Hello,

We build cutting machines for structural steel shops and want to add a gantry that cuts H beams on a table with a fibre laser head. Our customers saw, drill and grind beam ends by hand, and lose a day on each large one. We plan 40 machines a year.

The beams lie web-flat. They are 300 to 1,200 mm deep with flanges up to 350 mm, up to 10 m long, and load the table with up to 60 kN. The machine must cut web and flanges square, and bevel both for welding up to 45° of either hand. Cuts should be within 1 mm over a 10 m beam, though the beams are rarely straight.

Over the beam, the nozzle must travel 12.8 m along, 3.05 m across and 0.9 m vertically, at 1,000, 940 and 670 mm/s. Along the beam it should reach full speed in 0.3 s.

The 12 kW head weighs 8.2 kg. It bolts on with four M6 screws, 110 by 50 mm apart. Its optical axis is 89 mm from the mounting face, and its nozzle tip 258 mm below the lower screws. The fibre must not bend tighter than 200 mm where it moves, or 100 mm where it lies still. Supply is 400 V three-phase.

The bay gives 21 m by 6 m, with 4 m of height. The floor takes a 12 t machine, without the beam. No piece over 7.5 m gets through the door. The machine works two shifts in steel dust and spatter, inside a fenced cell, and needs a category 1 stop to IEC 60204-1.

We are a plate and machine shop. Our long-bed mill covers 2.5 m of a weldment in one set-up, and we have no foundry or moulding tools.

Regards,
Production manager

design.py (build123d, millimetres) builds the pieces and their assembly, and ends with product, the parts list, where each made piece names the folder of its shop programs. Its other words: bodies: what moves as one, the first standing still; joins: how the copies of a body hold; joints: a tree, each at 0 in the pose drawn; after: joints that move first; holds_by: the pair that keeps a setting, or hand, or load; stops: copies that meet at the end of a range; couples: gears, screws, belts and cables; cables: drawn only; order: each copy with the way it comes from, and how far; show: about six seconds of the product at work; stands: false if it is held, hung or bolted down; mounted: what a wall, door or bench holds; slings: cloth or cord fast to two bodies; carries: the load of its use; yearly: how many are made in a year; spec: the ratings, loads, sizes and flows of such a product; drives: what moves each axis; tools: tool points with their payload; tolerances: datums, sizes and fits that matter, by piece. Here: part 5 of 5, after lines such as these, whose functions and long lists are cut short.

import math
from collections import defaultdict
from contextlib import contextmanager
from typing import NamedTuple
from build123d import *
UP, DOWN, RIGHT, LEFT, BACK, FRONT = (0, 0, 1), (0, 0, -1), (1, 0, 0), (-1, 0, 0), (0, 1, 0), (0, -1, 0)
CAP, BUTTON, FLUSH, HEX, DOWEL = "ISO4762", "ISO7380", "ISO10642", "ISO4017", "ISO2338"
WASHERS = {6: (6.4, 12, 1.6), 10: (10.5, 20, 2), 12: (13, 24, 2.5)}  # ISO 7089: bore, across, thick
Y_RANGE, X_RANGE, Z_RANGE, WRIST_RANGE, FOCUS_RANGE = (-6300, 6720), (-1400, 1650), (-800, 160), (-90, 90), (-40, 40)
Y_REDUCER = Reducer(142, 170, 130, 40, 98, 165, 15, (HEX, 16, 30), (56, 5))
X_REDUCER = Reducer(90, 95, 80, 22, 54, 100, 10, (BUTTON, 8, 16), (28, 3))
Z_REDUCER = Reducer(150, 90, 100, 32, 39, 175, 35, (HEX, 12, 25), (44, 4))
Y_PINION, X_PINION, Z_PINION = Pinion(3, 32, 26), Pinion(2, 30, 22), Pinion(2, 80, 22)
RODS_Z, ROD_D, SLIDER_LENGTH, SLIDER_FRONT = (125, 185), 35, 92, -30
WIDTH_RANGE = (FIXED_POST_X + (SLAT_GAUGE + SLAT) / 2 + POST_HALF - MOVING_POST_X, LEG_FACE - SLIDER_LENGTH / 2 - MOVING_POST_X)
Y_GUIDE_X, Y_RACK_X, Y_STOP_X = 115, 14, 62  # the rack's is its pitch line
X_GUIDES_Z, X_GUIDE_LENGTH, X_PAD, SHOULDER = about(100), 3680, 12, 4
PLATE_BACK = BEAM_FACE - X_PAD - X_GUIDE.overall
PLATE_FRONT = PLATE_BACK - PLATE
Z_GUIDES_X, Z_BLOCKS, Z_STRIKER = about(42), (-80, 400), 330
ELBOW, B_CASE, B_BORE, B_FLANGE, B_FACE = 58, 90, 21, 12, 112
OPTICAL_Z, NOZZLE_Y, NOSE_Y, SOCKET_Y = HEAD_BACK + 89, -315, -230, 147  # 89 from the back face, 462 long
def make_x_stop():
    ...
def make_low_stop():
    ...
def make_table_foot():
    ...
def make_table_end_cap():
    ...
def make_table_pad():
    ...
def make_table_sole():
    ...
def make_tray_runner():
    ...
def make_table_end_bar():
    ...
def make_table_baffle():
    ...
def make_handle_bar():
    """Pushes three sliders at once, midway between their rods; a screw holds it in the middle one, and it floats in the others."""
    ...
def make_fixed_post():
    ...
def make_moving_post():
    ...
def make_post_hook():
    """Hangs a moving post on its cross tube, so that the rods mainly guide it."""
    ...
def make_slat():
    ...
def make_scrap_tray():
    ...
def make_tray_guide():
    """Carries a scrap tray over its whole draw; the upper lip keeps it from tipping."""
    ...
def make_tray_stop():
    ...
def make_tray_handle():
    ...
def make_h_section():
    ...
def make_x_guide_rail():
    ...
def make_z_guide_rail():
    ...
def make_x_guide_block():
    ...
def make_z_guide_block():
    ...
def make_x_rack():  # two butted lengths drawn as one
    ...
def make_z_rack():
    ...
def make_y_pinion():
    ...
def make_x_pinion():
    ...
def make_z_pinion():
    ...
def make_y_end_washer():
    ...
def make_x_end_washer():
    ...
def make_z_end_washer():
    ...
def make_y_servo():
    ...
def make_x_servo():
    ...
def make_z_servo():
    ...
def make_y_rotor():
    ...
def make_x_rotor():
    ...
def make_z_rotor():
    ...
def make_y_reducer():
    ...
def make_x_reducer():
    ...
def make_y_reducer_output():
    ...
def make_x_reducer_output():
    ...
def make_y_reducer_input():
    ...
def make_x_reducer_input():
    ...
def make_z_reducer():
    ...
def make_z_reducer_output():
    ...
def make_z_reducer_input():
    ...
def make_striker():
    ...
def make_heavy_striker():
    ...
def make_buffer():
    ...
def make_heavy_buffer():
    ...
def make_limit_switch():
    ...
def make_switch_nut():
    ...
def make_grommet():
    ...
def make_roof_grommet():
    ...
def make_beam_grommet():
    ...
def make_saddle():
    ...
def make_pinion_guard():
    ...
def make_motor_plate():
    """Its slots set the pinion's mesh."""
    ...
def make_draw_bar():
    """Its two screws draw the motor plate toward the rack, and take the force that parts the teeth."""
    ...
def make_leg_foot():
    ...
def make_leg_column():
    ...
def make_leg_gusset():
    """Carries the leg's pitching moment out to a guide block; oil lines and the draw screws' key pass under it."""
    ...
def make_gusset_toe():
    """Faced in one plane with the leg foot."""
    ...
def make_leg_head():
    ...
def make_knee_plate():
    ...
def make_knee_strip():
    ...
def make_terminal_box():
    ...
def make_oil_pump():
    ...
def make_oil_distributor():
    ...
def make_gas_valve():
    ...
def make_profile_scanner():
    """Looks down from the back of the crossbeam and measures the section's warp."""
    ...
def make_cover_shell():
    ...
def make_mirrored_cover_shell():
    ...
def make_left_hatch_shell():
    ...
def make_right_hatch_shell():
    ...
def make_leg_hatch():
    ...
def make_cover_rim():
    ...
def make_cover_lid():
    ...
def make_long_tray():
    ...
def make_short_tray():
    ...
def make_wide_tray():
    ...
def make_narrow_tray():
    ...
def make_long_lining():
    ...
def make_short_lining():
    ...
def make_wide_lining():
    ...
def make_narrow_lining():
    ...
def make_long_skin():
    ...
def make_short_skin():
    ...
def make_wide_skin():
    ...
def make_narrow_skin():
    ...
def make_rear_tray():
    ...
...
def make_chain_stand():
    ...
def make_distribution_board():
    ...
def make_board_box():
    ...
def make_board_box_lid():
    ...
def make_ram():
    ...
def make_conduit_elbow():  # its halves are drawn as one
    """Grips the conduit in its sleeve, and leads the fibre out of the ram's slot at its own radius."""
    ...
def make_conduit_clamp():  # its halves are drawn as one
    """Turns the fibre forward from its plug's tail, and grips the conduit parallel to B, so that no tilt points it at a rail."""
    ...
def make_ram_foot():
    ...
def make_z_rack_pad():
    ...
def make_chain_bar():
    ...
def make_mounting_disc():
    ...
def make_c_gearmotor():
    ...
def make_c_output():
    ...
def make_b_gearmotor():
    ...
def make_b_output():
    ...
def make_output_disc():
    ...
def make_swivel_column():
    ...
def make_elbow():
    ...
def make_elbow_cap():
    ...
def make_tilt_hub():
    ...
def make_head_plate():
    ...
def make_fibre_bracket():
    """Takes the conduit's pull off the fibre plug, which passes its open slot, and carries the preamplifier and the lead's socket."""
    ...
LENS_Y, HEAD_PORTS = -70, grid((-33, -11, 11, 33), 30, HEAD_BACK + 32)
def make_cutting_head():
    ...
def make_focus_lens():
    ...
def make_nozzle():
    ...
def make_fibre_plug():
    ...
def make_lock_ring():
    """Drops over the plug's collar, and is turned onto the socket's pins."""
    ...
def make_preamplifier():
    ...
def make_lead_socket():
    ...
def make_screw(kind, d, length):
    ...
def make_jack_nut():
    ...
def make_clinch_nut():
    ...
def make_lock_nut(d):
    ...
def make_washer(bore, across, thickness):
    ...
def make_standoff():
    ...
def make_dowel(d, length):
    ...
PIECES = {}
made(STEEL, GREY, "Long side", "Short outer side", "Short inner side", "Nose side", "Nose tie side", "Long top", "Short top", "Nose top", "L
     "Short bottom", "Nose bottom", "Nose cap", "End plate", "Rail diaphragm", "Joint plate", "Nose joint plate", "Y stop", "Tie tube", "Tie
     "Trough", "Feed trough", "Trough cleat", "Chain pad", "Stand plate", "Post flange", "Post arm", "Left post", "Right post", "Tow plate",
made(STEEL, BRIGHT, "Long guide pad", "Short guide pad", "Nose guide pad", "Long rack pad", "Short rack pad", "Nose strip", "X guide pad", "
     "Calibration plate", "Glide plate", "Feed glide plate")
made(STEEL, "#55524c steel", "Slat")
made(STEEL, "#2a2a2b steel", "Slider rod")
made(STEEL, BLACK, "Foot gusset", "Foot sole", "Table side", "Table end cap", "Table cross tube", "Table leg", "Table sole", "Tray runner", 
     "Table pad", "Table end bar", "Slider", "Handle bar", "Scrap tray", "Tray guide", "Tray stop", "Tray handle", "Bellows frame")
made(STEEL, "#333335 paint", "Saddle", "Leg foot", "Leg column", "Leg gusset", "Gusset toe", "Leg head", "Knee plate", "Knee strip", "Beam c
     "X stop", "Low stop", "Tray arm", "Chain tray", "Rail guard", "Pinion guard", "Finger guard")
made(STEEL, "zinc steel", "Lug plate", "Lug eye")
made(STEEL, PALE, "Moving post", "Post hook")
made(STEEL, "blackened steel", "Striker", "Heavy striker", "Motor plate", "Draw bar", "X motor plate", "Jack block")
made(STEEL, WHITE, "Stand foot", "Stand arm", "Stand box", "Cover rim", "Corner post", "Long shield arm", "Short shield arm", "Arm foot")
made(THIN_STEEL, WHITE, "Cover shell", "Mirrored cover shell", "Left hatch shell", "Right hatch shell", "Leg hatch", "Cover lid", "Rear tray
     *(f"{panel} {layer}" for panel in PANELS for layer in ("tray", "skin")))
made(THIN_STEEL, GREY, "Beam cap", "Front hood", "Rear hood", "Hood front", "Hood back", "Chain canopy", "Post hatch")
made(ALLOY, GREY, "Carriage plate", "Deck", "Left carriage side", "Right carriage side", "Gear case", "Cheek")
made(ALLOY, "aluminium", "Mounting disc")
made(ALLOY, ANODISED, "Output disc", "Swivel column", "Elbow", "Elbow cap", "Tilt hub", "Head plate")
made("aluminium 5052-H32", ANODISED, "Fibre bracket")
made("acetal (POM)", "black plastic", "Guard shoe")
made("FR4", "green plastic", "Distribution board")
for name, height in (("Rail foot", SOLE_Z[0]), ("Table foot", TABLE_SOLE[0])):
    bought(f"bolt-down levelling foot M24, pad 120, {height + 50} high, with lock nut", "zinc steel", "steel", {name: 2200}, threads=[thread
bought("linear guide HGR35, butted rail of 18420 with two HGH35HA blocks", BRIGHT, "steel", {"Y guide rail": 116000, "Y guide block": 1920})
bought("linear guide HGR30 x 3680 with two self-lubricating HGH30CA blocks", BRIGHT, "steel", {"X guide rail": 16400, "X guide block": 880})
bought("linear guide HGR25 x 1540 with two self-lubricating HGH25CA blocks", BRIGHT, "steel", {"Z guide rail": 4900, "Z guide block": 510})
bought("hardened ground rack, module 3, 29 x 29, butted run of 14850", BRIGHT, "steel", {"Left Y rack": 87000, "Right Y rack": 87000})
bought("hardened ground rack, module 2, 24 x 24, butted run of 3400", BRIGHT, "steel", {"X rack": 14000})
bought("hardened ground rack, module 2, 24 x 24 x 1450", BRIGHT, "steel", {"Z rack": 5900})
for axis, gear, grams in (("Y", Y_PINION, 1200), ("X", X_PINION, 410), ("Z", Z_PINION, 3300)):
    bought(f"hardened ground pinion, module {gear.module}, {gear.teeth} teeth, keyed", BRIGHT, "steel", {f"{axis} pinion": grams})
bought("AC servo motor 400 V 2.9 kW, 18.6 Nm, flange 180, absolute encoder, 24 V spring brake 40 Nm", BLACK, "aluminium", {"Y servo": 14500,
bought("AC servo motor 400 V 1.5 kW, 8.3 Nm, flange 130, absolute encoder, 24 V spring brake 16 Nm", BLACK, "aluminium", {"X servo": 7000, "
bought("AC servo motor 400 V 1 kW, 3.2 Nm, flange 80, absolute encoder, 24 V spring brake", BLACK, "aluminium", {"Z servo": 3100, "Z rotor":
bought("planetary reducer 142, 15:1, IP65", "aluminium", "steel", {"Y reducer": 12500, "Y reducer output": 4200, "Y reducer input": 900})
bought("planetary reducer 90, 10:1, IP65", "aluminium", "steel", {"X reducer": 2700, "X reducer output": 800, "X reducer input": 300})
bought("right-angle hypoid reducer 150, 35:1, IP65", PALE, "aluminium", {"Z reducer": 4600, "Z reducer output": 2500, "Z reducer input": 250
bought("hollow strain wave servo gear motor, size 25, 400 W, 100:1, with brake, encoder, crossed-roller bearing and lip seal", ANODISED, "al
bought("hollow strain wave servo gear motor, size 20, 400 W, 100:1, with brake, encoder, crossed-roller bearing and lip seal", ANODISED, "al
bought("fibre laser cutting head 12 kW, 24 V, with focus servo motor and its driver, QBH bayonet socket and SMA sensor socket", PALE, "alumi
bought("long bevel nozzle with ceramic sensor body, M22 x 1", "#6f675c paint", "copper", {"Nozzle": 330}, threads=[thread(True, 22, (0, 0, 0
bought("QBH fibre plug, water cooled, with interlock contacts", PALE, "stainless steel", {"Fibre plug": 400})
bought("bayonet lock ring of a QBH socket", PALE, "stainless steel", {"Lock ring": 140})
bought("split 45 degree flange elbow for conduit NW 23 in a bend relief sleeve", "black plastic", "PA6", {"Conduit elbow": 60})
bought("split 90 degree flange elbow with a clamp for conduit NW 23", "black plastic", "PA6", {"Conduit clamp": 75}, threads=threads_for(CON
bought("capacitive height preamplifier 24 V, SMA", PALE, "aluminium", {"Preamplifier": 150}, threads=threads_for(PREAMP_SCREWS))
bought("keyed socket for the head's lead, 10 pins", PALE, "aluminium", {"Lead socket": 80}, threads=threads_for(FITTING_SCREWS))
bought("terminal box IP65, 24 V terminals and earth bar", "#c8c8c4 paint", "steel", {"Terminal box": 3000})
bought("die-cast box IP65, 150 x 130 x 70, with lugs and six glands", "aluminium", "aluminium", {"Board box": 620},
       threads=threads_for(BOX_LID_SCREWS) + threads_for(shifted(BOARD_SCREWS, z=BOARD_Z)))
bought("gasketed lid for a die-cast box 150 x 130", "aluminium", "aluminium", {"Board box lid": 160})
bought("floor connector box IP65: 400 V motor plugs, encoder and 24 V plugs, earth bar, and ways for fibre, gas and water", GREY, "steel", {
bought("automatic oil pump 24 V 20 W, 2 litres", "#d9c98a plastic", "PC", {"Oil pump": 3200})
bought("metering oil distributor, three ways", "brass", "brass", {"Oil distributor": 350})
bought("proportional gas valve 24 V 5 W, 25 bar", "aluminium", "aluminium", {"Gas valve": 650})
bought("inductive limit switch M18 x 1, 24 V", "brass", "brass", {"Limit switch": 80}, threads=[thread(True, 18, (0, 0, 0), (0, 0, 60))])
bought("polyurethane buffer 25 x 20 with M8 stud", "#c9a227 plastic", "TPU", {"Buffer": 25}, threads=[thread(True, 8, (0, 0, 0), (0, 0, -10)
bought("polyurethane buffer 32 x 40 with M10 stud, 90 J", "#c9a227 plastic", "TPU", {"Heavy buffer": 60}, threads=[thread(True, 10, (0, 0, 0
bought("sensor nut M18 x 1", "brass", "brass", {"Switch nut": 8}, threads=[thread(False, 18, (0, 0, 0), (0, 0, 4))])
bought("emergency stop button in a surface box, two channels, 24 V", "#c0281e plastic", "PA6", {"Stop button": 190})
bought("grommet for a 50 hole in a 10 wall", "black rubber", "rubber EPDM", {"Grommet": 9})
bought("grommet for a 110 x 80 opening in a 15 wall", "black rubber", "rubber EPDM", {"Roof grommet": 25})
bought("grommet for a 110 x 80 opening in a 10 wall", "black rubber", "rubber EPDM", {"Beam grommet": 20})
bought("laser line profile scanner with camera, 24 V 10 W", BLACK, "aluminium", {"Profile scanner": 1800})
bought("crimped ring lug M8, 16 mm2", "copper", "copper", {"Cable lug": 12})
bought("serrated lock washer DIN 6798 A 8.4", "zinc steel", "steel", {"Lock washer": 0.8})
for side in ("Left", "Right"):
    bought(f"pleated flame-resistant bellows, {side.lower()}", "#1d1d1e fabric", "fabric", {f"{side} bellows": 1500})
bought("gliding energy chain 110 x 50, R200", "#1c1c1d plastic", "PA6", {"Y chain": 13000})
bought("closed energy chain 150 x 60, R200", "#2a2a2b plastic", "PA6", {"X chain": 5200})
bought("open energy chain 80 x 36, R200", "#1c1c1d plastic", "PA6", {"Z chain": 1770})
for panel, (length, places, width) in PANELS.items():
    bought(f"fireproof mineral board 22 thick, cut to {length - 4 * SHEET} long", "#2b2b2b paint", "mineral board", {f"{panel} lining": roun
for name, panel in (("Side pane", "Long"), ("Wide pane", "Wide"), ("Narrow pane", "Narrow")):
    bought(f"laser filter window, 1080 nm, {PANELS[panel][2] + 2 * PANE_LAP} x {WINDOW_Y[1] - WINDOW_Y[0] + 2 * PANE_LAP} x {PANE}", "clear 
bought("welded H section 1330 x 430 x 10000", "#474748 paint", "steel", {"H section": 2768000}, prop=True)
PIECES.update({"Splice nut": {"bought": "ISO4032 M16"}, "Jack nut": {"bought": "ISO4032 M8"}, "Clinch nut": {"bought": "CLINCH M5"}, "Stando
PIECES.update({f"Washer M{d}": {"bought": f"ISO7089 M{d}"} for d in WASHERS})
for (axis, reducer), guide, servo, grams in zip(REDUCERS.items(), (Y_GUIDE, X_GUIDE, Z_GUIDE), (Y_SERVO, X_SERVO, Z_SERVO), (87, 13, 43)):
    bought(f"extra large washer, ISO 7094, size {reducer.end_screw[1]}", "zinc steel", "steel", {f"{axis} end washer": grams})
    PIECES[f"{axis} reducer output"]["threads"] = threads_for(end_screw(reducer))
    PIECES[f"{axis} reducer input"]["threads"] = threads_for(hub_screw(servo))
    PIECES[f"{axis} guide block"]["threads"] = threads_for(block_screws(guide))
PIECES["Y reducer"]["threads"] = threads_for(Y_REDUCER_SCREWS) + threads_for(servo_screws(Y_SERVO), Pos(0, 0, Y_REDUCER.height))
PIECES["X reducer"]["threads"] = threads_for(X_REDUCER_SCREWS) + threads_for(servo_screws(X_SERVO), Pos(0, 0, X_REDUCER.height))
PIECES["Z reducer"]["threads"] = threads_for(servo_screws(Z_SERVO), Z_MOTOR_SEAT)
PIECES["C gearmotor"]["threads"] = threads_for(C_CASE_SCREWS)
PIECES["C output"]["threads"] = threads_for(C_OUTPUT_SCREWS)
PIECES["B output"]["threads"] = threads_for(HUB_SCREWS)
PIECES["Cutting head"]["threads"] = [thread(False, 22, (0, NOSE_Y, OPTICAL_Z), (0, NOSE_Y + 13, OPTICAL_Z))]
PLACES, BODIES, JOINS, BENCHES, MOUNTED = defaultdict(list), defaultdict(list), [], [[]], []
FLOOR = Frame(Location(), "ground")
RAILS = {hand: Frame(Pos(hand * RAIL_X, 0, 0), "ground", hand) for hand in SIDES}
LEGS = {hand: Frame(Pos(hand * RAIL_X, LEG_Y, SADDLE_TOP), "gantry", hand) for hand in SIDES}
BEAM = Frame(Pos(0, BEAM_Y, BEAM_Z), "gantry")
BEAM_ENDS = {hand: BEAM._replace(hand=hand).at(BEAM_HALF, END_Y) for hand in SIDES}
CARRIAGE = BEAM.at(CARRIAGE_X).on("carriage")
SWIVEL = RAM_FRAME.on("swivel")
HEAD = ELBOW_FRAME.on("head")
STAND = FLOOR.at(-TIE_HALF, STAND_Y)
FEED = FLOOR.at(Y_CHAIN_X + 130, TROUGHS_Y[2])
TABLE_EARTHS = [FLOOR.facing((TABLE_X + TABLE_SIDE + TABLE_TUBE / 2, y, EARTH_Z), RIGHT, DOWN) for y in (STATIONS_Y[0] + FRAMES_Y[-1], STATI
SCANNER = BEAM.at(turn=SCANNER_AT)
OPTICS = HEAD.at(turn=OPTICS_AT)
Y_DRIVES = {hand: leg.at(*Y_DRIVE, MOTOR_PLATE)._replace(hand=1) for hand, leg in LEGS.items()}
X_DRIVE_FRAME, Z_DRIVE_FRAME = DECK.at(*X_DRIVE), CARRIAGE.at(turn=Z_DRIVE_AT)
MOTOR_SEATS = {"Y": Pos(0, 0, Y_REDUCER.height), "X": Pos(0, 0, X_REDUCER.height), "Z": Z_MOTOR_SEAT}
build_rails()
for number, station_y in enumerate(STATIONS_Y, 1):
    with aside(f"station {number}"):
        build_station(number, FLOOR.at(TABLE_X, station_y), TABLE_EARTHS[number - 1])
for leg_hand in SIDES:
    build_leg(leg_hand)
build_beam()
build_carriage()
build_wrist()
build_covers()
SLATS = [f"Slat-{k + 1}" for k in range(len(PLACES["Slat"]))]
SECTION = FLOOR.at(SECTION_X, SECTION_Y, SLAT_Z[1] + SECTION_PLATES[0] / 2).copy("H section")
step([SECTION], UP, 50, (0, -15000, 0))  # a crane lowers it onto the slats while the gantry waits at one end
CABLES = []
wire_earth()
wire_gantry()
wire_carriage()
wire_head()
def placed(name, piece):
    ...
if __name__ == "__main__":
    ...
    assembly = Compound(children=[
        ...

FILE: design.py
        *placed("Table sole", make_table_sole()),  # Table sole
        *placed("Table pad", make_table_pad()),  # Table pad
        *placed("Moving post", make_moving_post()),  # Moving post
        *placed("Post hook", make_post_hook()),  # Post hook
        *placed("Fixed post", make_fixed_post()),  # Fixed post
        *placed("Table baffle", make_table_baffle()),  # Table baffle
        *placed("Handle bar", make_handle_bar()),  # Handle bar
        *placed("Tray runner", make_tray_runner()),  # Tray runner
        *placed("Table end bar", make_table_end_bar()),  # Table end bar
        *placed("Table end cap", make_table_end_cap()),  # Table end cap
        *placed("Table foot", make_table_foot()),  # Table foot
        *placed("Tray guide", make_tray_guide()),  # Tray guide
        *placed("Tray stop", make_tray_stop()),  # Tray stop
        *placed("Scrap tray", make_scrap_tray()),  # Scrap tray
        *placed("Tray handle", make_tray_handle()),  # Tray handle
        *placed("Slat", make_slat()),  # Slat
        *placed("Saddle", make_saddle()),  # Saddle
        *placed("Pinion guard", make_pinion_guard()),  # Pinion guard
        *placed("Heavy striker", make_heavy_striker()),  # Heavy striker
        *placed("Heavy buffer", make_heavy_buffer()),  # Heavy buffer
        *placed("Limit switch", make_limit_switch()),  # Limit switch
        *placed("Switch nut", make_switch_nut()),  # Switch nut
        *placed("Leg foot", make_leg_foot()),  # Leg foot
        *placed("Leg column", make_leg_column()),  # Leg column
        *placed("Leg gusset", make_leg_gusset()),  # Leg gusset
        *placed("Gusset toe", make_gusset_toe()),  # Gusset toe
        *placed("Leg head", make_leg_head()),  # Leg head
        *placed("Knee plate", make_knee_plate()),  # Knee plate
        *placed("Knee strip", make_knee_strip()),  # Knee strip
        *placed("Grommet", make_grommet()),  # Grommet
        *placed("Draw bar", make_draw_bar()),  # Draw bar
        *placed("Motor plate", make_motor_plate()),  # Motor plate
        *placed("Y reducer", make_y_reducer()),  # Y reducer
        *placed("Y reducer output", make_y_reducer_output()),  # Y reducer output
        *placed("Y reducer input", make_y_reducer_input()),  # Y reducer input
        *placed("Y pinion", make_y_pinion()),  # Y pinion
        *placed("Y end washer", make_y_end_washer()),  # Y end washer
        *placed("Y servo", make_y_servo()),  # Y servo
        *placed("Y rotor", make_y_rotor()),  # Y rotor
        *placed("Oil pump", make_oil_pump()),  # Oil pump
        *placed("Oil distributor", make_oil_distributor()),  # Oil distributor
        *placed("Terminal box", make_terminal_box()),  # Terminal box
        *placed("Beam channel", make_beam_channel()),  # Beam channel
        *placed("Beam rib", make_beam_rib()),  # Beam rib
        *placed("Beam back", make_beam_back()),  # Beam back
        *placed("Beam pad", make_beam_pad()),  # Beam pad
        *placed("Beam back end", make_beam_back_end()),  # Beam back end
        *placed("Bulkhead", make_bulkhead()),  # Bulkhead
        *placed("X stop", make_x_stop()),  # X stop
        *placed("Low stop", make_low_stop()),  # Low stop
        *placed("X guide pad", make_x_guide_pad()),  # X guide pad
        *placed("X rack pad", make_x_rack_pad()),  # X rack pad
        *placed("Tray arm", make_tray_arm()),  # Tray arm
        *placed("Chain tray", make_chain_tray()),  # Chain tray
        *placed("Beam grommet", make_beam_grommet()),  # Beam grommet
        *placed("Beam hatch", make_beam_hatch()),  # Beam hatch
        *placed("X guide rail", make_x_guide_rail()),  # X guide rail
        *placed("X guide block", make_x_guide_block()),  # X guide block
        *placed("X rack", make_x_rack()),  # X rack
        *placed("Profile scanner", make_profile_scanner()),  # Profile scanner
        *placed("Ram", make_ram()),  # Ram
        *placed("Ram foot", make_ram_foot()),  # Ram foot
        *placed("Z rack pad", make_z_rack_pad()),  # Z rack pad
        *placed("Chain bar", make_chain_bar()),  # Chain bar
        *placed("Z guide rail", make_z_guide_rail()),  # Z guide rail
        *placed("Z guide block", make_z_guide_block()),  # Z guide block
        *placed("Z rack", make_z_rack()),  # Z rack
        *placed("Carriage plate", make_carriage_plate()),  # Carriage plate
        *placed("Striker", make_striker()),  # Striker
        *placed("Buffer", make_buffer()),  # Buffer
        *placed("Deck", make_deck()),  # Deck
        *placed("Finger guard", make_finger_guard()),  # Finger guard
        *placed("X motor plate", make_x_motor_plate()),  # X motor plate
        *placed("X reducer", make_x_reducer()),  # X reducer
        *placed("X reducer output", make_x_reducer_output()),  # X reducer output
        *placed("X reducer input", make_x_reducer_input()),  # X reducer input
        *placed("X pinion", make_x_pinion()),  # X pinion
        *placed("X end washer", make_x_end_washer()),  # X end washer
        *placed("Jack block", make_jack_block()),  # Jack block
        *placed("Jack nut", make_jack_nut()),  # Jack nut
        *placed("Left carriage side", make_left_carriage_side()),  # Left carriage side
        *placed("Bellows frame", make_bellows_frame()),  # Bellows frame
        *placed("Left bellows", make_left_bellows()),  # Left bellows
        *placed("Right carriage side", make_right_carriage_side()),  # Right carriage side
        *placed("Right bellows", make_right_bellows()),  # Right bellows
        *placed("X servo", make_x_servo()),  # X servo
        *placed("X rotor", make_x_rotor()),  # X rotor
        *placed("Gear case", make_gear_case()),  # Gear case
        *placed("Z reducer", make_z_reducer()),  # Z reducer
        *placed("Z reducer output", make_z_reducer_output()),  # Z reducer output
        *placed("Z reducer input", make_z_reducer_input()),  # Z reducer input
        *placed("Z pinion", make_z_pinion()),  # Z pinion
        *placed("Z end washer", make_z_end_washer()),  # Z end washer
        *placed("Z servo", make_z_servo()),  # Z servo
        *placed("Z rotor", make_z_rotor()),  # Z rotor
        *placed("Cheek", make_cheek()),  # Cheek
        *placed("Chain bracket", make_chain_bracket()),  # Chain bracket
        *placed("Gas valve", make_gas_valve()),  # Gas valve
        *placed("Board box", make_board_box()),  # Board box
        *placed("Distribution board", make_distribution_board()),  # Distribution board
        *placed("Board box lid", make_board_box_lid()),  # Board box lid
        *placed("Mounting disc", make_mounting_disc()),  # Mounting disc
        *placed("C gearmotor", make_c_gearmotor()),  # C gearmotor
        *placed("C output", make_c_output()),  # C output
        *placed("Output disc", make_output_disc()),  # Output disc
        *placed("Swivel column", make_swivel_column()),  # Swivel column
        *placed("Elbow", make_elbow()),  # Elbow
        *placed("B gearmotor", make_b_gearmotor()),  # B gearmotor
        *placed("B output", make_b_output()),  # B output
        *placed("Elbow cap", make_elbow_cap()),  # Elbow cap
        *placed("Tilt hub", make_tilt_hub()),  # Tilt hub
        *placed("Head plate", make_head_plate()),  # Head plate
        *placed("Cutting head", make_cutting_head()),  # Cutting head
        *placed("Focus lens", make_focus_lens()),  # Focus lens
        *placed("Nozzle", make_nozzle()),  # Nozzle
        *placed("Fibre plug", make_fibre_plug()),  # Fibre plug
        *placed("Lock ring", make_lock_ring()),  # Lock ring
        *placed("Fibre bracket", make_fibre_bracket()),  # Fibre bracket
        *placed("Preamplifier", make_preamplifier()),  # Preamplifier
        *placed("Lead socket", make_lead_socket()),  # Lead socket
        *placed("Conduit clamp", make_conduit_clamp()),  # Conduit clamp
        *placed("Conduit elbow", make_conduit_elbow()),  # Conduit elbow
        *placed("Left hatch shell", make_left_hatch_shell()),  # Left hatch shell
        *placed("Clinch nut", make_clinch_nut()),  # Clinch nut
        *placed("Cover rim", make_cover_rim()),  # Cover rim
        *placed("Long wide sill", make_long_wide_sill()),  # Long wide sill
        *placed("Long shield arm", make_long_shield_arm()),  # Long shield arm
        *placed("Arm foot", make_arm_foot()),  # Arm foot
        *placed("Long tray", make_long_tray()),  # Long tray
        *placed("Corner post", make_corner_post()),  # Corner post
        *placed("Wide tray", make_wide_tray()),  # Wide tray
        *placed("Standoff", make_standoff()),  # Standoff
        *placed("Long lining", make_long_lining()),  # Long lining
        *placed("Side pane", make_side_pane()),  # Side pane
        *placed("Long skin", make_long_skin()),  # Long skin
        *placed("Wide lining", make_wide_lining()),  # Wide lining
        *placed("Wide pane", make_wide_pane()),  # Wide pane
        *placed("Wide skin", make_wide_skin()),  # Wide skin
        *placed("Cover lid", make_cover_lid()),  # Cover lid
        *placed("Leg hatch", make_leg_hatch()),  # Leg hatch
        *placed("Cover shell", make_cover_shell()),  # Cover shell
        *placed("Short wide sill", make_short_wide_sill()),  # Short wide sill
        *placed("Short shield arm", make_short_shield_arm()),  # Short shield arm
        *placed("Short tray", make_short_tray()),  # Short tray
        *placed("Short lining", make_short_lining()),  # Short lining
        *placed("Short skin", make_short_skin()),  # Short skin
        *placed("Post flange", make_post_flange()),  # Post flange
        *placed("Post arm", make_post_arm()),  # Post arm
        *placed("Left post", make_left_post()),  # Left post
        *placed("Stop button", make_stop_button()),  # Stop button
        *placed("Beam cap", make_beam_cap()),  # Beam cap
        *placed("Right hatch shell", make_right_hatch_shell()),  # Right hatch shell
        *placed("Long narrow sill", make_long_narrow_sill()),  # Long narrow sill
        *placed("Narrow tray", make_narrow_tray()),  # Narrow tray
        *placed("Narrow lining", make_narrow_lining()),  # Narrow lining
        *placed("Narrow pane", make_narrow_pane()),  # Narrow pane
        *placed("Narrow skin", make_narrow_skin()),  # Narrow skin
        *placed("Mirrored cover shell", make_mirrored_cover_shell()),  # Mirrored cover shell
        *placed("Short narrow sill", make_short_narrow_sill()),  # Short narrow sill
        *placed("Rear tray", make_rear_tray()),  # Rear tray
        *placed("Rail guard", make_rail_guard()),  # Rail guard
        *placed("Guard shoe", make_guard_shoe()),  # Guard shoe
        *placed("Right post", make_right_post()),  # Right post
        *placed("Tow plate", make_tow_plate()),  # Tow plate
        *placed("Post hatch", make_post_hatch()),  # Post hatch
        *placed("Y chain", make_y_chain()),  # Y chain
        *placed("X chain", make_x_chain()),  # X chain
        *placed("Stand plate", make_stand_plate()),  # Stand plate
        *placed("Chain stand", make_chain_stand()),  # Chain stand
        *placed("Roof grommet", make_roof_grommet()),  # Roof grommet
        *placed("Z chain", make_z_chain()),  # Z chain
        *placed("Front hood", make_front_hood()),  # Front hood
        *placed("Hood front", make_hood_front()),  # Hood front
        *placed("Rear hood", make_rear_hood()),  # Rear hood
        *placed("Hood back", make_hood_back()),  # Hood back
        *placed("Chain canopy", make_chain_canopy()),  # Chain canopy
        *placed("H section", make_h_section()),  # H section
        *placed("Bolt M12x25", make_screw(HEX, 12, 25)),  # Bolt M12x25
        *placed("Bolt M12x50", make_screw(HEX, 12, 50)),  # Bolt M12x50
        *placed("Bolt M16x30", make_screw(HEX, 16, 30)),  # Bolt M16x30
        *placed("Bolt M16x40", make_screw(HEX, 16, 40)),  # Bolt M16x40
        *placed("Bolt M16x60", make_screw(HEX, 16, 60)),  # Bolt M16x60

        *placed("Button screw M5x8", make_screw(BUTTON, 5, 8)),  # Button screw M5x8
        *placed("Button screw M5x10", make_screw(BUTTON, 5, 10)),  # Button screw M5x10
        *placed("Button screw M5x12", make_screw(BUTTON, 5, 12)),  # Button screw M5x12
        *placed("Button screw M5x16", make_screw(BUTTON, 5, 16)),  # Button screw M5x16
        *placed("Button screw M6x12", make_screw(BUTTON, 6, 12)),  # Button screw M6x12
        *placed("Button screw M6x16", make_screw(BUTTON, 6, 16)),  # Button screw M6x16
        *placed("Button screw M8x16", make_screw(BUTTON, 8, 16)),  # Button screw M8x16
        *placed("Cap screw M3x8", make_screw(CAP, 3, 8)),  # Cap screw M3x8
        *placed("Cap screw M4x8", make_screw(CAP, 4, 8)),  # Cap screw M4x8
        *placed("Cap screw M4x10", make_screw(CAP, 4, 10)),  # Cap screw M4x10
        *placed("Cap screw M5x12", make_screw(CAP, 5, 12)),  # Cap screw M5x12
        *placed("Cap screw M5x16", make_screw(CAP, 5, 16)),  # Cap screw M5x16
        *placed("Cap screw M5x20", make_screw(CAP, 5, 20)),  # Cap screw M5x20
        *placed("Cap screw M6x16", make_screw(CAP, 6, 16)),  # Cap screw M6x16
        *placed("Cap screw M6x20", make_screw(CAP, 6, 20)),  # Cap screw M6x20
        *placed("Cap screw M6x25", make_screw(CAP, 6, 25)),  # Cap screw M6x25
        *placed("Cap screw M6x30", make_screw(CAP, 6, 30)),  # Cap screw M6x30
        *placed("Cap screw M6x65", make_screw(CAP, 6, 65)),  # Cap screw M6x65
        *placed("Cap screw M8x16", make_screw(CAP, 8, 16)),  # Cap screw M8x16
        *placed("Cap screw M8x25", make_screw(CAP, 8, 25)),  # Cap screw M8x25
        *placed("Cap screw M8x30", make_screw(CAP, 8, 30)),  # Cap screw M8x30
        *placed("Cap screw M8x35", make_screw(CAP, 8, 35)),  # Cap screw M8x35
        *placed("Cap screw M8x40", make_screw(CAP, 8, 40)),  # Cap screw M8x40
        *placed("Cap screw M8x80", make_screw(CAP, 8, 80)),  # Cap screw M8x80
        *placed("Cap screw M8x90", make_screw(CAP, 8, 90)),  # Cap screw M8x90
        *placed("Cap screw M10x20", make_screw(CAP, 10, 20)),  # Cap screw M10x20
        *placed("Cap screw M10x25", make_screw(CAP, 10, 25)),  # Cap screw M10x25
        *placed("Cap screw M10x35", make_screw(CAP, 10, 35)),  # Cap screw M10x35
        *placed("Cap screw M10x40", make_screw(CAP, 10, 40)),  # Cap screw M10x40
        *placed("Cap screw M10x45", make_screw(CAP, 10, 45)),  # Cap screw M10x45
        *placed("Cap screw M10x100", make_screw(CAP, 10, 100)),  # Cap screw M10x100
        *placed("Cap screw M12x30", make_screw(CAP, 12, 30)),  # Cap screw M12x30
        *placed("Cap screw M12x35", make_screw(CAP, 12, 35)),  # Cap screw M12x35
        *placed("Cap screw M12x40", make_screw(CAP, 12, 40)),  # Cap screw M12x40
        *placed("Cap screw M12x45", make_screw(CAP, 12, 45)),  # Cap screw M12x45
        *placed("Cap screw M12x60", make_screw(CAP, 12, 60)),  # Cap screw M12x60
        *placed("Cap screw M16x45", make_screw(CAP, 16, 45)),  # Cap screw M16x45
        *placed("Countersunk screw M6x20", make_screw(FLUSH, 6, 20)),  # Countersunk screw M6x20
        *placed("Countersunk screw M8x30", make_screw(FLUSH, 8, 30)),  # Countersunk screw M8x30
        *placed("Lock nut M5", make_lock_nut(5)),  # Lock nut M5
        *placed("Lock nut M6", make_lock_nut(6)),  # Lock nut M6
        *placed("Washer M6", make_washer(*WASHERS[6])),  # Washer M6
        *placed("Washer M10", make_washer(*WASHERS[10])),  # Washer M10
        *placed("Washer M12", make_washer(*WASHERS[12])),  # Washer M12
        *placed("Dowel 8x26", make_dowel(8, 26)),  # Dowel 8x26
        *placed("Dowel 8x60", make_dowel(8, 60)),  # Dowel 8x60
        *placed("Dowel 10x40", make_dowel(10, 40)),  # Dowel 10x40
        *placed("Dowel 12x40", make_dowel(12, 40)),  # Dowel 12x40
    ])


def axis_joint(name, kind, on, moves, frame, way, travel=None):
    joint = {"name": name, "type": kind, "on": on, "moves": moves, "at": list(frame.origin.position), "axis": [round(v, 4) for v in frame.way(way)]}
    return {**joint, "range": list(travel)} if travel else joint


def rack_drive(name, axis, frame, gear, reducer, rack, copy, sense):
    """The hinges of a pinion and of its motor's rotor, and how they follow the axis."""
    pinion_body, rotor_body = f"{name} pinion", f"{name} rotor"
    joints = [axis_joint(pinion_body, "hinge", frame.body, pinion_body, frame, UP), axis_joint(rotor_body, "hinge", frame.body, rotor_body, frame.at(turn=MOTOR_SEATS[axis]), UP)]
    couples = [{"follows": pinion_body, "drive": axis, "ratio": sense * math.degrees(1 / gear.radius), "between": [f"{axis} pinion-{copy}", rack]},
               {"follows": rotor_body, "drive": pinion_body, "ratio": reducer.ratio, "between": [f"{axis} reducer input-{copy}", f"{axis} reducer output-{copy}"], "unit": True}]
    return joints, couples


def thrust(motors, torque, reducer, gear):
    """Newtons at the rack, at 90% efficiency."""
    return round(motors * torque * reducer.ratio * 0.9 * 1000 / gear.radius, -1)


RACK_DRIVES = [rack_drive("left Y", "Y", Y_DRIVES[-1], Y_PINION, Y_REDUCER, "Left Y rack-1", 1, 1), rack_drive("right Y", "Y", Y_DRIVES[1], Y_PINION, Y_REDUCER, "Right Y rack-1", 2, -1),
               rack_drive("X", "X", X_DRIVE_FRAME, X_PINION, X_REDUCER, "X rack-1", 1, -1), rack_drive("Z", "Z", Z_DRIVE_FRAME, Z_PINION, Z_REDUCER, "Z rack-1", 1, 1)]

product = {
    "name": "H-beam profile laser cutting gantry",
    "yearly": 40,
    "pieces": PIECES,
    "bodies": dict(BODIES),
    "joins": JOINS,
    "joints": [axis_joint("Y", "slide", "ground", "gantry", LEGS[1].at(Y_GUIDE_X, 0, -60), BACK, Y_RANGE),
               {**axis_joint("X", "slide", "gantry", "carriage", CARRIAGE.at(0, PLATE_BACK + 30, X_GUIDES_Z[1]), RIGHT, X_RANGE), "after": {"Z": Z_RANGE[1]}},  # over the flanges; the controller sees to it, not a lock
               {**axis_joint("Z", "slide", "carriage", "ram", CARRIAGE.at(Z_GUIDES_X[0], PLATE_FRONT - 30), UP, Z_RANGE), "after": {"X": 800}},  # beside the table; the controller sees to it, not a lock
               axis_joint("C", "hinge", "ram", "swivel", SWIVEL, UP, WRIST_RANGE),  # above Z = +60 the controller keeps the fibre from tilting back under the carriage, and above +110 it keeps C 15 degrees short of full left, clear of the gear case
               axis_joint("B", "hinge", "swivel", "head", HEAD.at(z=ELBOW), UP, WRIST_RANGE),
               axis_joint("focus", "slide", "head", "lens", OPTICS.at(z=LENS_Y), UP, FOCUS_RANGE),
               *({**axis_joint(f"width {k + 1}", "slide", "ground", f"sliders {k + 1}", FLOOR.at(turn=PLACES["Slider"][3 * k + 1]).at(z=RODS_Z[0]), RIGHT, WIDTH_RANGE),
                  "holds_by": [f"Bolt M12x50-{3 * k + 2}", f"Slider rod-{6 * k + 3}"]} for k in range(4)),
               *(joint for joints, _ in RACK_DRIVES for joint in joints)],
    "couples": [couple for _, couples in RACK_DRIVES for couple in couples],
    "stops": [{"joint": joint, "at": at, "between": [buffer, stop]} for joint, at, buffer, stop in (
        ("Y", Y_RANGE[0], "Heavy buffer-2", "Y stop-1"), ("Y", Y_RANGE[1], "Heavy buffer-1", "Y stop-2"), ("X", X_RANGE[0], "Heavy buffer-5", "X stop-1"),
        ("X", X_RANGE[1], "Heavy buffer-6", "X stop-2"), ("Z", Z_RANGE[0], "Buffer-2", "Low stop-3"), ("Z", Z_RANGE[1], "Buffer-1", "Low stop-4"),
        ("focus", FOCUS_RANGE[0], "Focus lens-1", "Cutting head-1"), ("focus", FOCUS_RANGE[1], "Focus lens-1", "Cutting head-1"),
        *((f"width {k + 1}", WIDTH_RANGE[0], f"Moving post-{3 * k + 2}", f"Slat-{slat}") for k, slat in enumerate((3, 4, 11, 12))),
        *((f"width {k + 1}", WIDTH_RANGE[1], f"Slider-{3 * k + 2}", f"Table leg-{6 * k + 4}") for k in range(4)))],
    "drives": [{"joint": "Y", "by": ["Y servo-1", "Y rotor-1"], "rated": thrust(2, 18.6, Y_REDUCER, Y_PINION), "peak": thrust(2, 45, Y_REDUCER, Y_PINION), "speed": 1000, "brake": True},  # both legs' motors drive Y, and only the left one is named
               {"joint": "X", "by": ["X servo-1", "X rotor-1"], "rated": thrust(1, 8.3, X_REDUCER, X_PINION), "peak": thrust(1, 23.3, X_REDUCER, X_PINION), "speed": 940, "brake": True},
               {"joint": "Z", "by": ["Z servo-1", "Z rotor-1"], "rated": thrust(1, 3.2, Z_REDUCER, Z_PINION), "peak": thrust(1, 9.5, Z_REDUCER, Z_PINION), "speed": 670, "brake": True},
               {"joint": "C", "by": ["C gearmotor-1", "C output-1"], "rated": 67, "peak": 150, "speed": 180, "brake": True},
               {"joint": "B", "by": ["B gearmotor-1", "B output-1"], "rated": 40, "peak": 82, "speed": 180, "brake": True},
               {"joint": "focus", "by": ["Cutting head-1", "Focus lens-1"], "rated": 20, "peak": 40, "speed": 100}],
    "tools": [{"on": "Nozzle-1", "at": list(OPTICS.point(0, 0, NOZZLE_Y)), "payload_kg": 8.2}],
    "slings": [["Left bellows-1", "gantry", "carriage"], ["Right bellows-1", "gantry", "carriage"],
               ["Y chain-1", "ground", "gantry"], ["X chain-1", "gantry", "carriage"], ["Z chain-1", "carriage", "ram"]],  # chains of rigid links that roll at a fixed radius
    # The sealed, cooled control cabinet, the laser source and the chiller stand apart; their lines end at the connector box. The cabinet takes 400 V 3~ 32 A, and
    #   holds the controller with its inputs, outputs and height control, the six amplifiers with their braking resistors, the 24 V 10 A supply and the safety relay.
    # 400 V: the Y (12 A, 28 A peak), X and Z (5.4 A, 17 A peak) servos each have an orange lead for motor, brake and earth, and a green encoder lead.
    # 230 V: C and B (2.8 A, 9 A peak) each have one hybrid lead for motor, brake and encoder.
    # 24 V, control cable > terminal box > both stop buttons, the four Y limit switches and the oil pump (0.8 A). The scanner (0.4 A) has a hybrid lead of its own.
    # 24 V, supply cable > distribution board (6.3 A fuse) > head and preamplifier (3 A), gas valve (0.2 A), the X limit switch and, on one input, both Z switches.
    # Signals cable: controller <> board <> limit switches, gas pressure, and by the head's lead the focus set point, position, enable and home, the head's alarm, height and touch.
    # A coaxial lead joins the preamplifier to the nozzle's sensor body; the return is by the work, the table and its earth wire.
    # A stop button, or a light barrier of the cell, gives a category 1 stop (IEC 60204-1): laser and gas go off at once, the amplifiers ramp down at peak thrust,
    #   and after 0.2 s the safety relay opens both safe-torque-off channels. All six motors have spring brakes, which close then, and when the mains fail.
    #   Each brake's 24 V passes its amplifier's monitored output and a contact of the safety relay, and is quenched by a varistor.
    # The buffers take Y at 0.3 m/s and X at 0.55 m/s; the limit switches start the same stop ahead of them.
    # Fibre, gas and two water hoses run through all three chains. The gas goes on through both wrist bores. Fibre and water leave by the ram's slot in a conduit of
    #   fixed length, which is clamped at both ends and whose loop follows both wrist axes; the water cools the fibre plug, then the head.
    "cables": CABLES,
    "order": BENCHES[0],
    "show": [{"move": {"Z": 60}, "seconds": 0.4},
             {"move": {"Y": -2800, "X": -500}, "seconds": 3},
             {"move": {"Z": -204, "focus": -20}, "seconds": 0.6},
             {"move": {"X": 150}, "seconds": 1.5, "steady": True},  # a cut across the web
             {"move": {"Z": 60, "focus": 20}, "seconds": 0.6},
             {"move": {"X": -500, "C": 90, "B": 45}, "seconds": 1},
             {"move": {"Z": -280}, "seconds": 0.6},
             {"move": {"X": -50}, "seconds": 1.2, "steady": True},  # a weld bevel on the web
             {"move": {"Z": 60}, "seconds": 0.6},
             {"move": {"X": 747, "C": 0, "B": -90}, "seconds": 1.2},
             {"move": {"Z": -743}, "seconds": 1.6, "steady": True},  # a square cut down the right flange
             {"move": {"Z": 60}, "seconds": 1.3},
             {"move": {"X": -1217, "B": 90}, "seconds": 2.2},
             {"move": {"Z": -743}, "seconds": 1.6, "steady": True},  # a square cut down the left flange
             {"move": {"Z": 60}, "seconds": 1.3},
             {"move": {"X": -1309, "C": 30}, "seconds": 0.6},
             {"move": {"Z": -743}, "seconds": 1.6, "steady": True},  # a weld bevel on the left flange
             {"move": {"Z": 60}, "seconds": 1.3},
             {"move": {"Y": 0, "X": 0, "C": 0, "B": 0, "focus": 0}, "seconds": 3},
             {"move": {"Z": 0}, "seconds": 0.4}],
    "tolerances": {"together": [["Leg head", "Beam pad"], ["Joint plate", "Joint plate"], ["Joint plate", "Nose joint plate"]]},
    "carries": [{"on": SLATS, "newtons": 60000}],
    "stands": False,
    "mounted": MOUNTED,  # feet, trough cleats and connector box have holes for the foundation's anchors, which are left out
    "spec": {"grams": 10500000, "volts": 400},
}
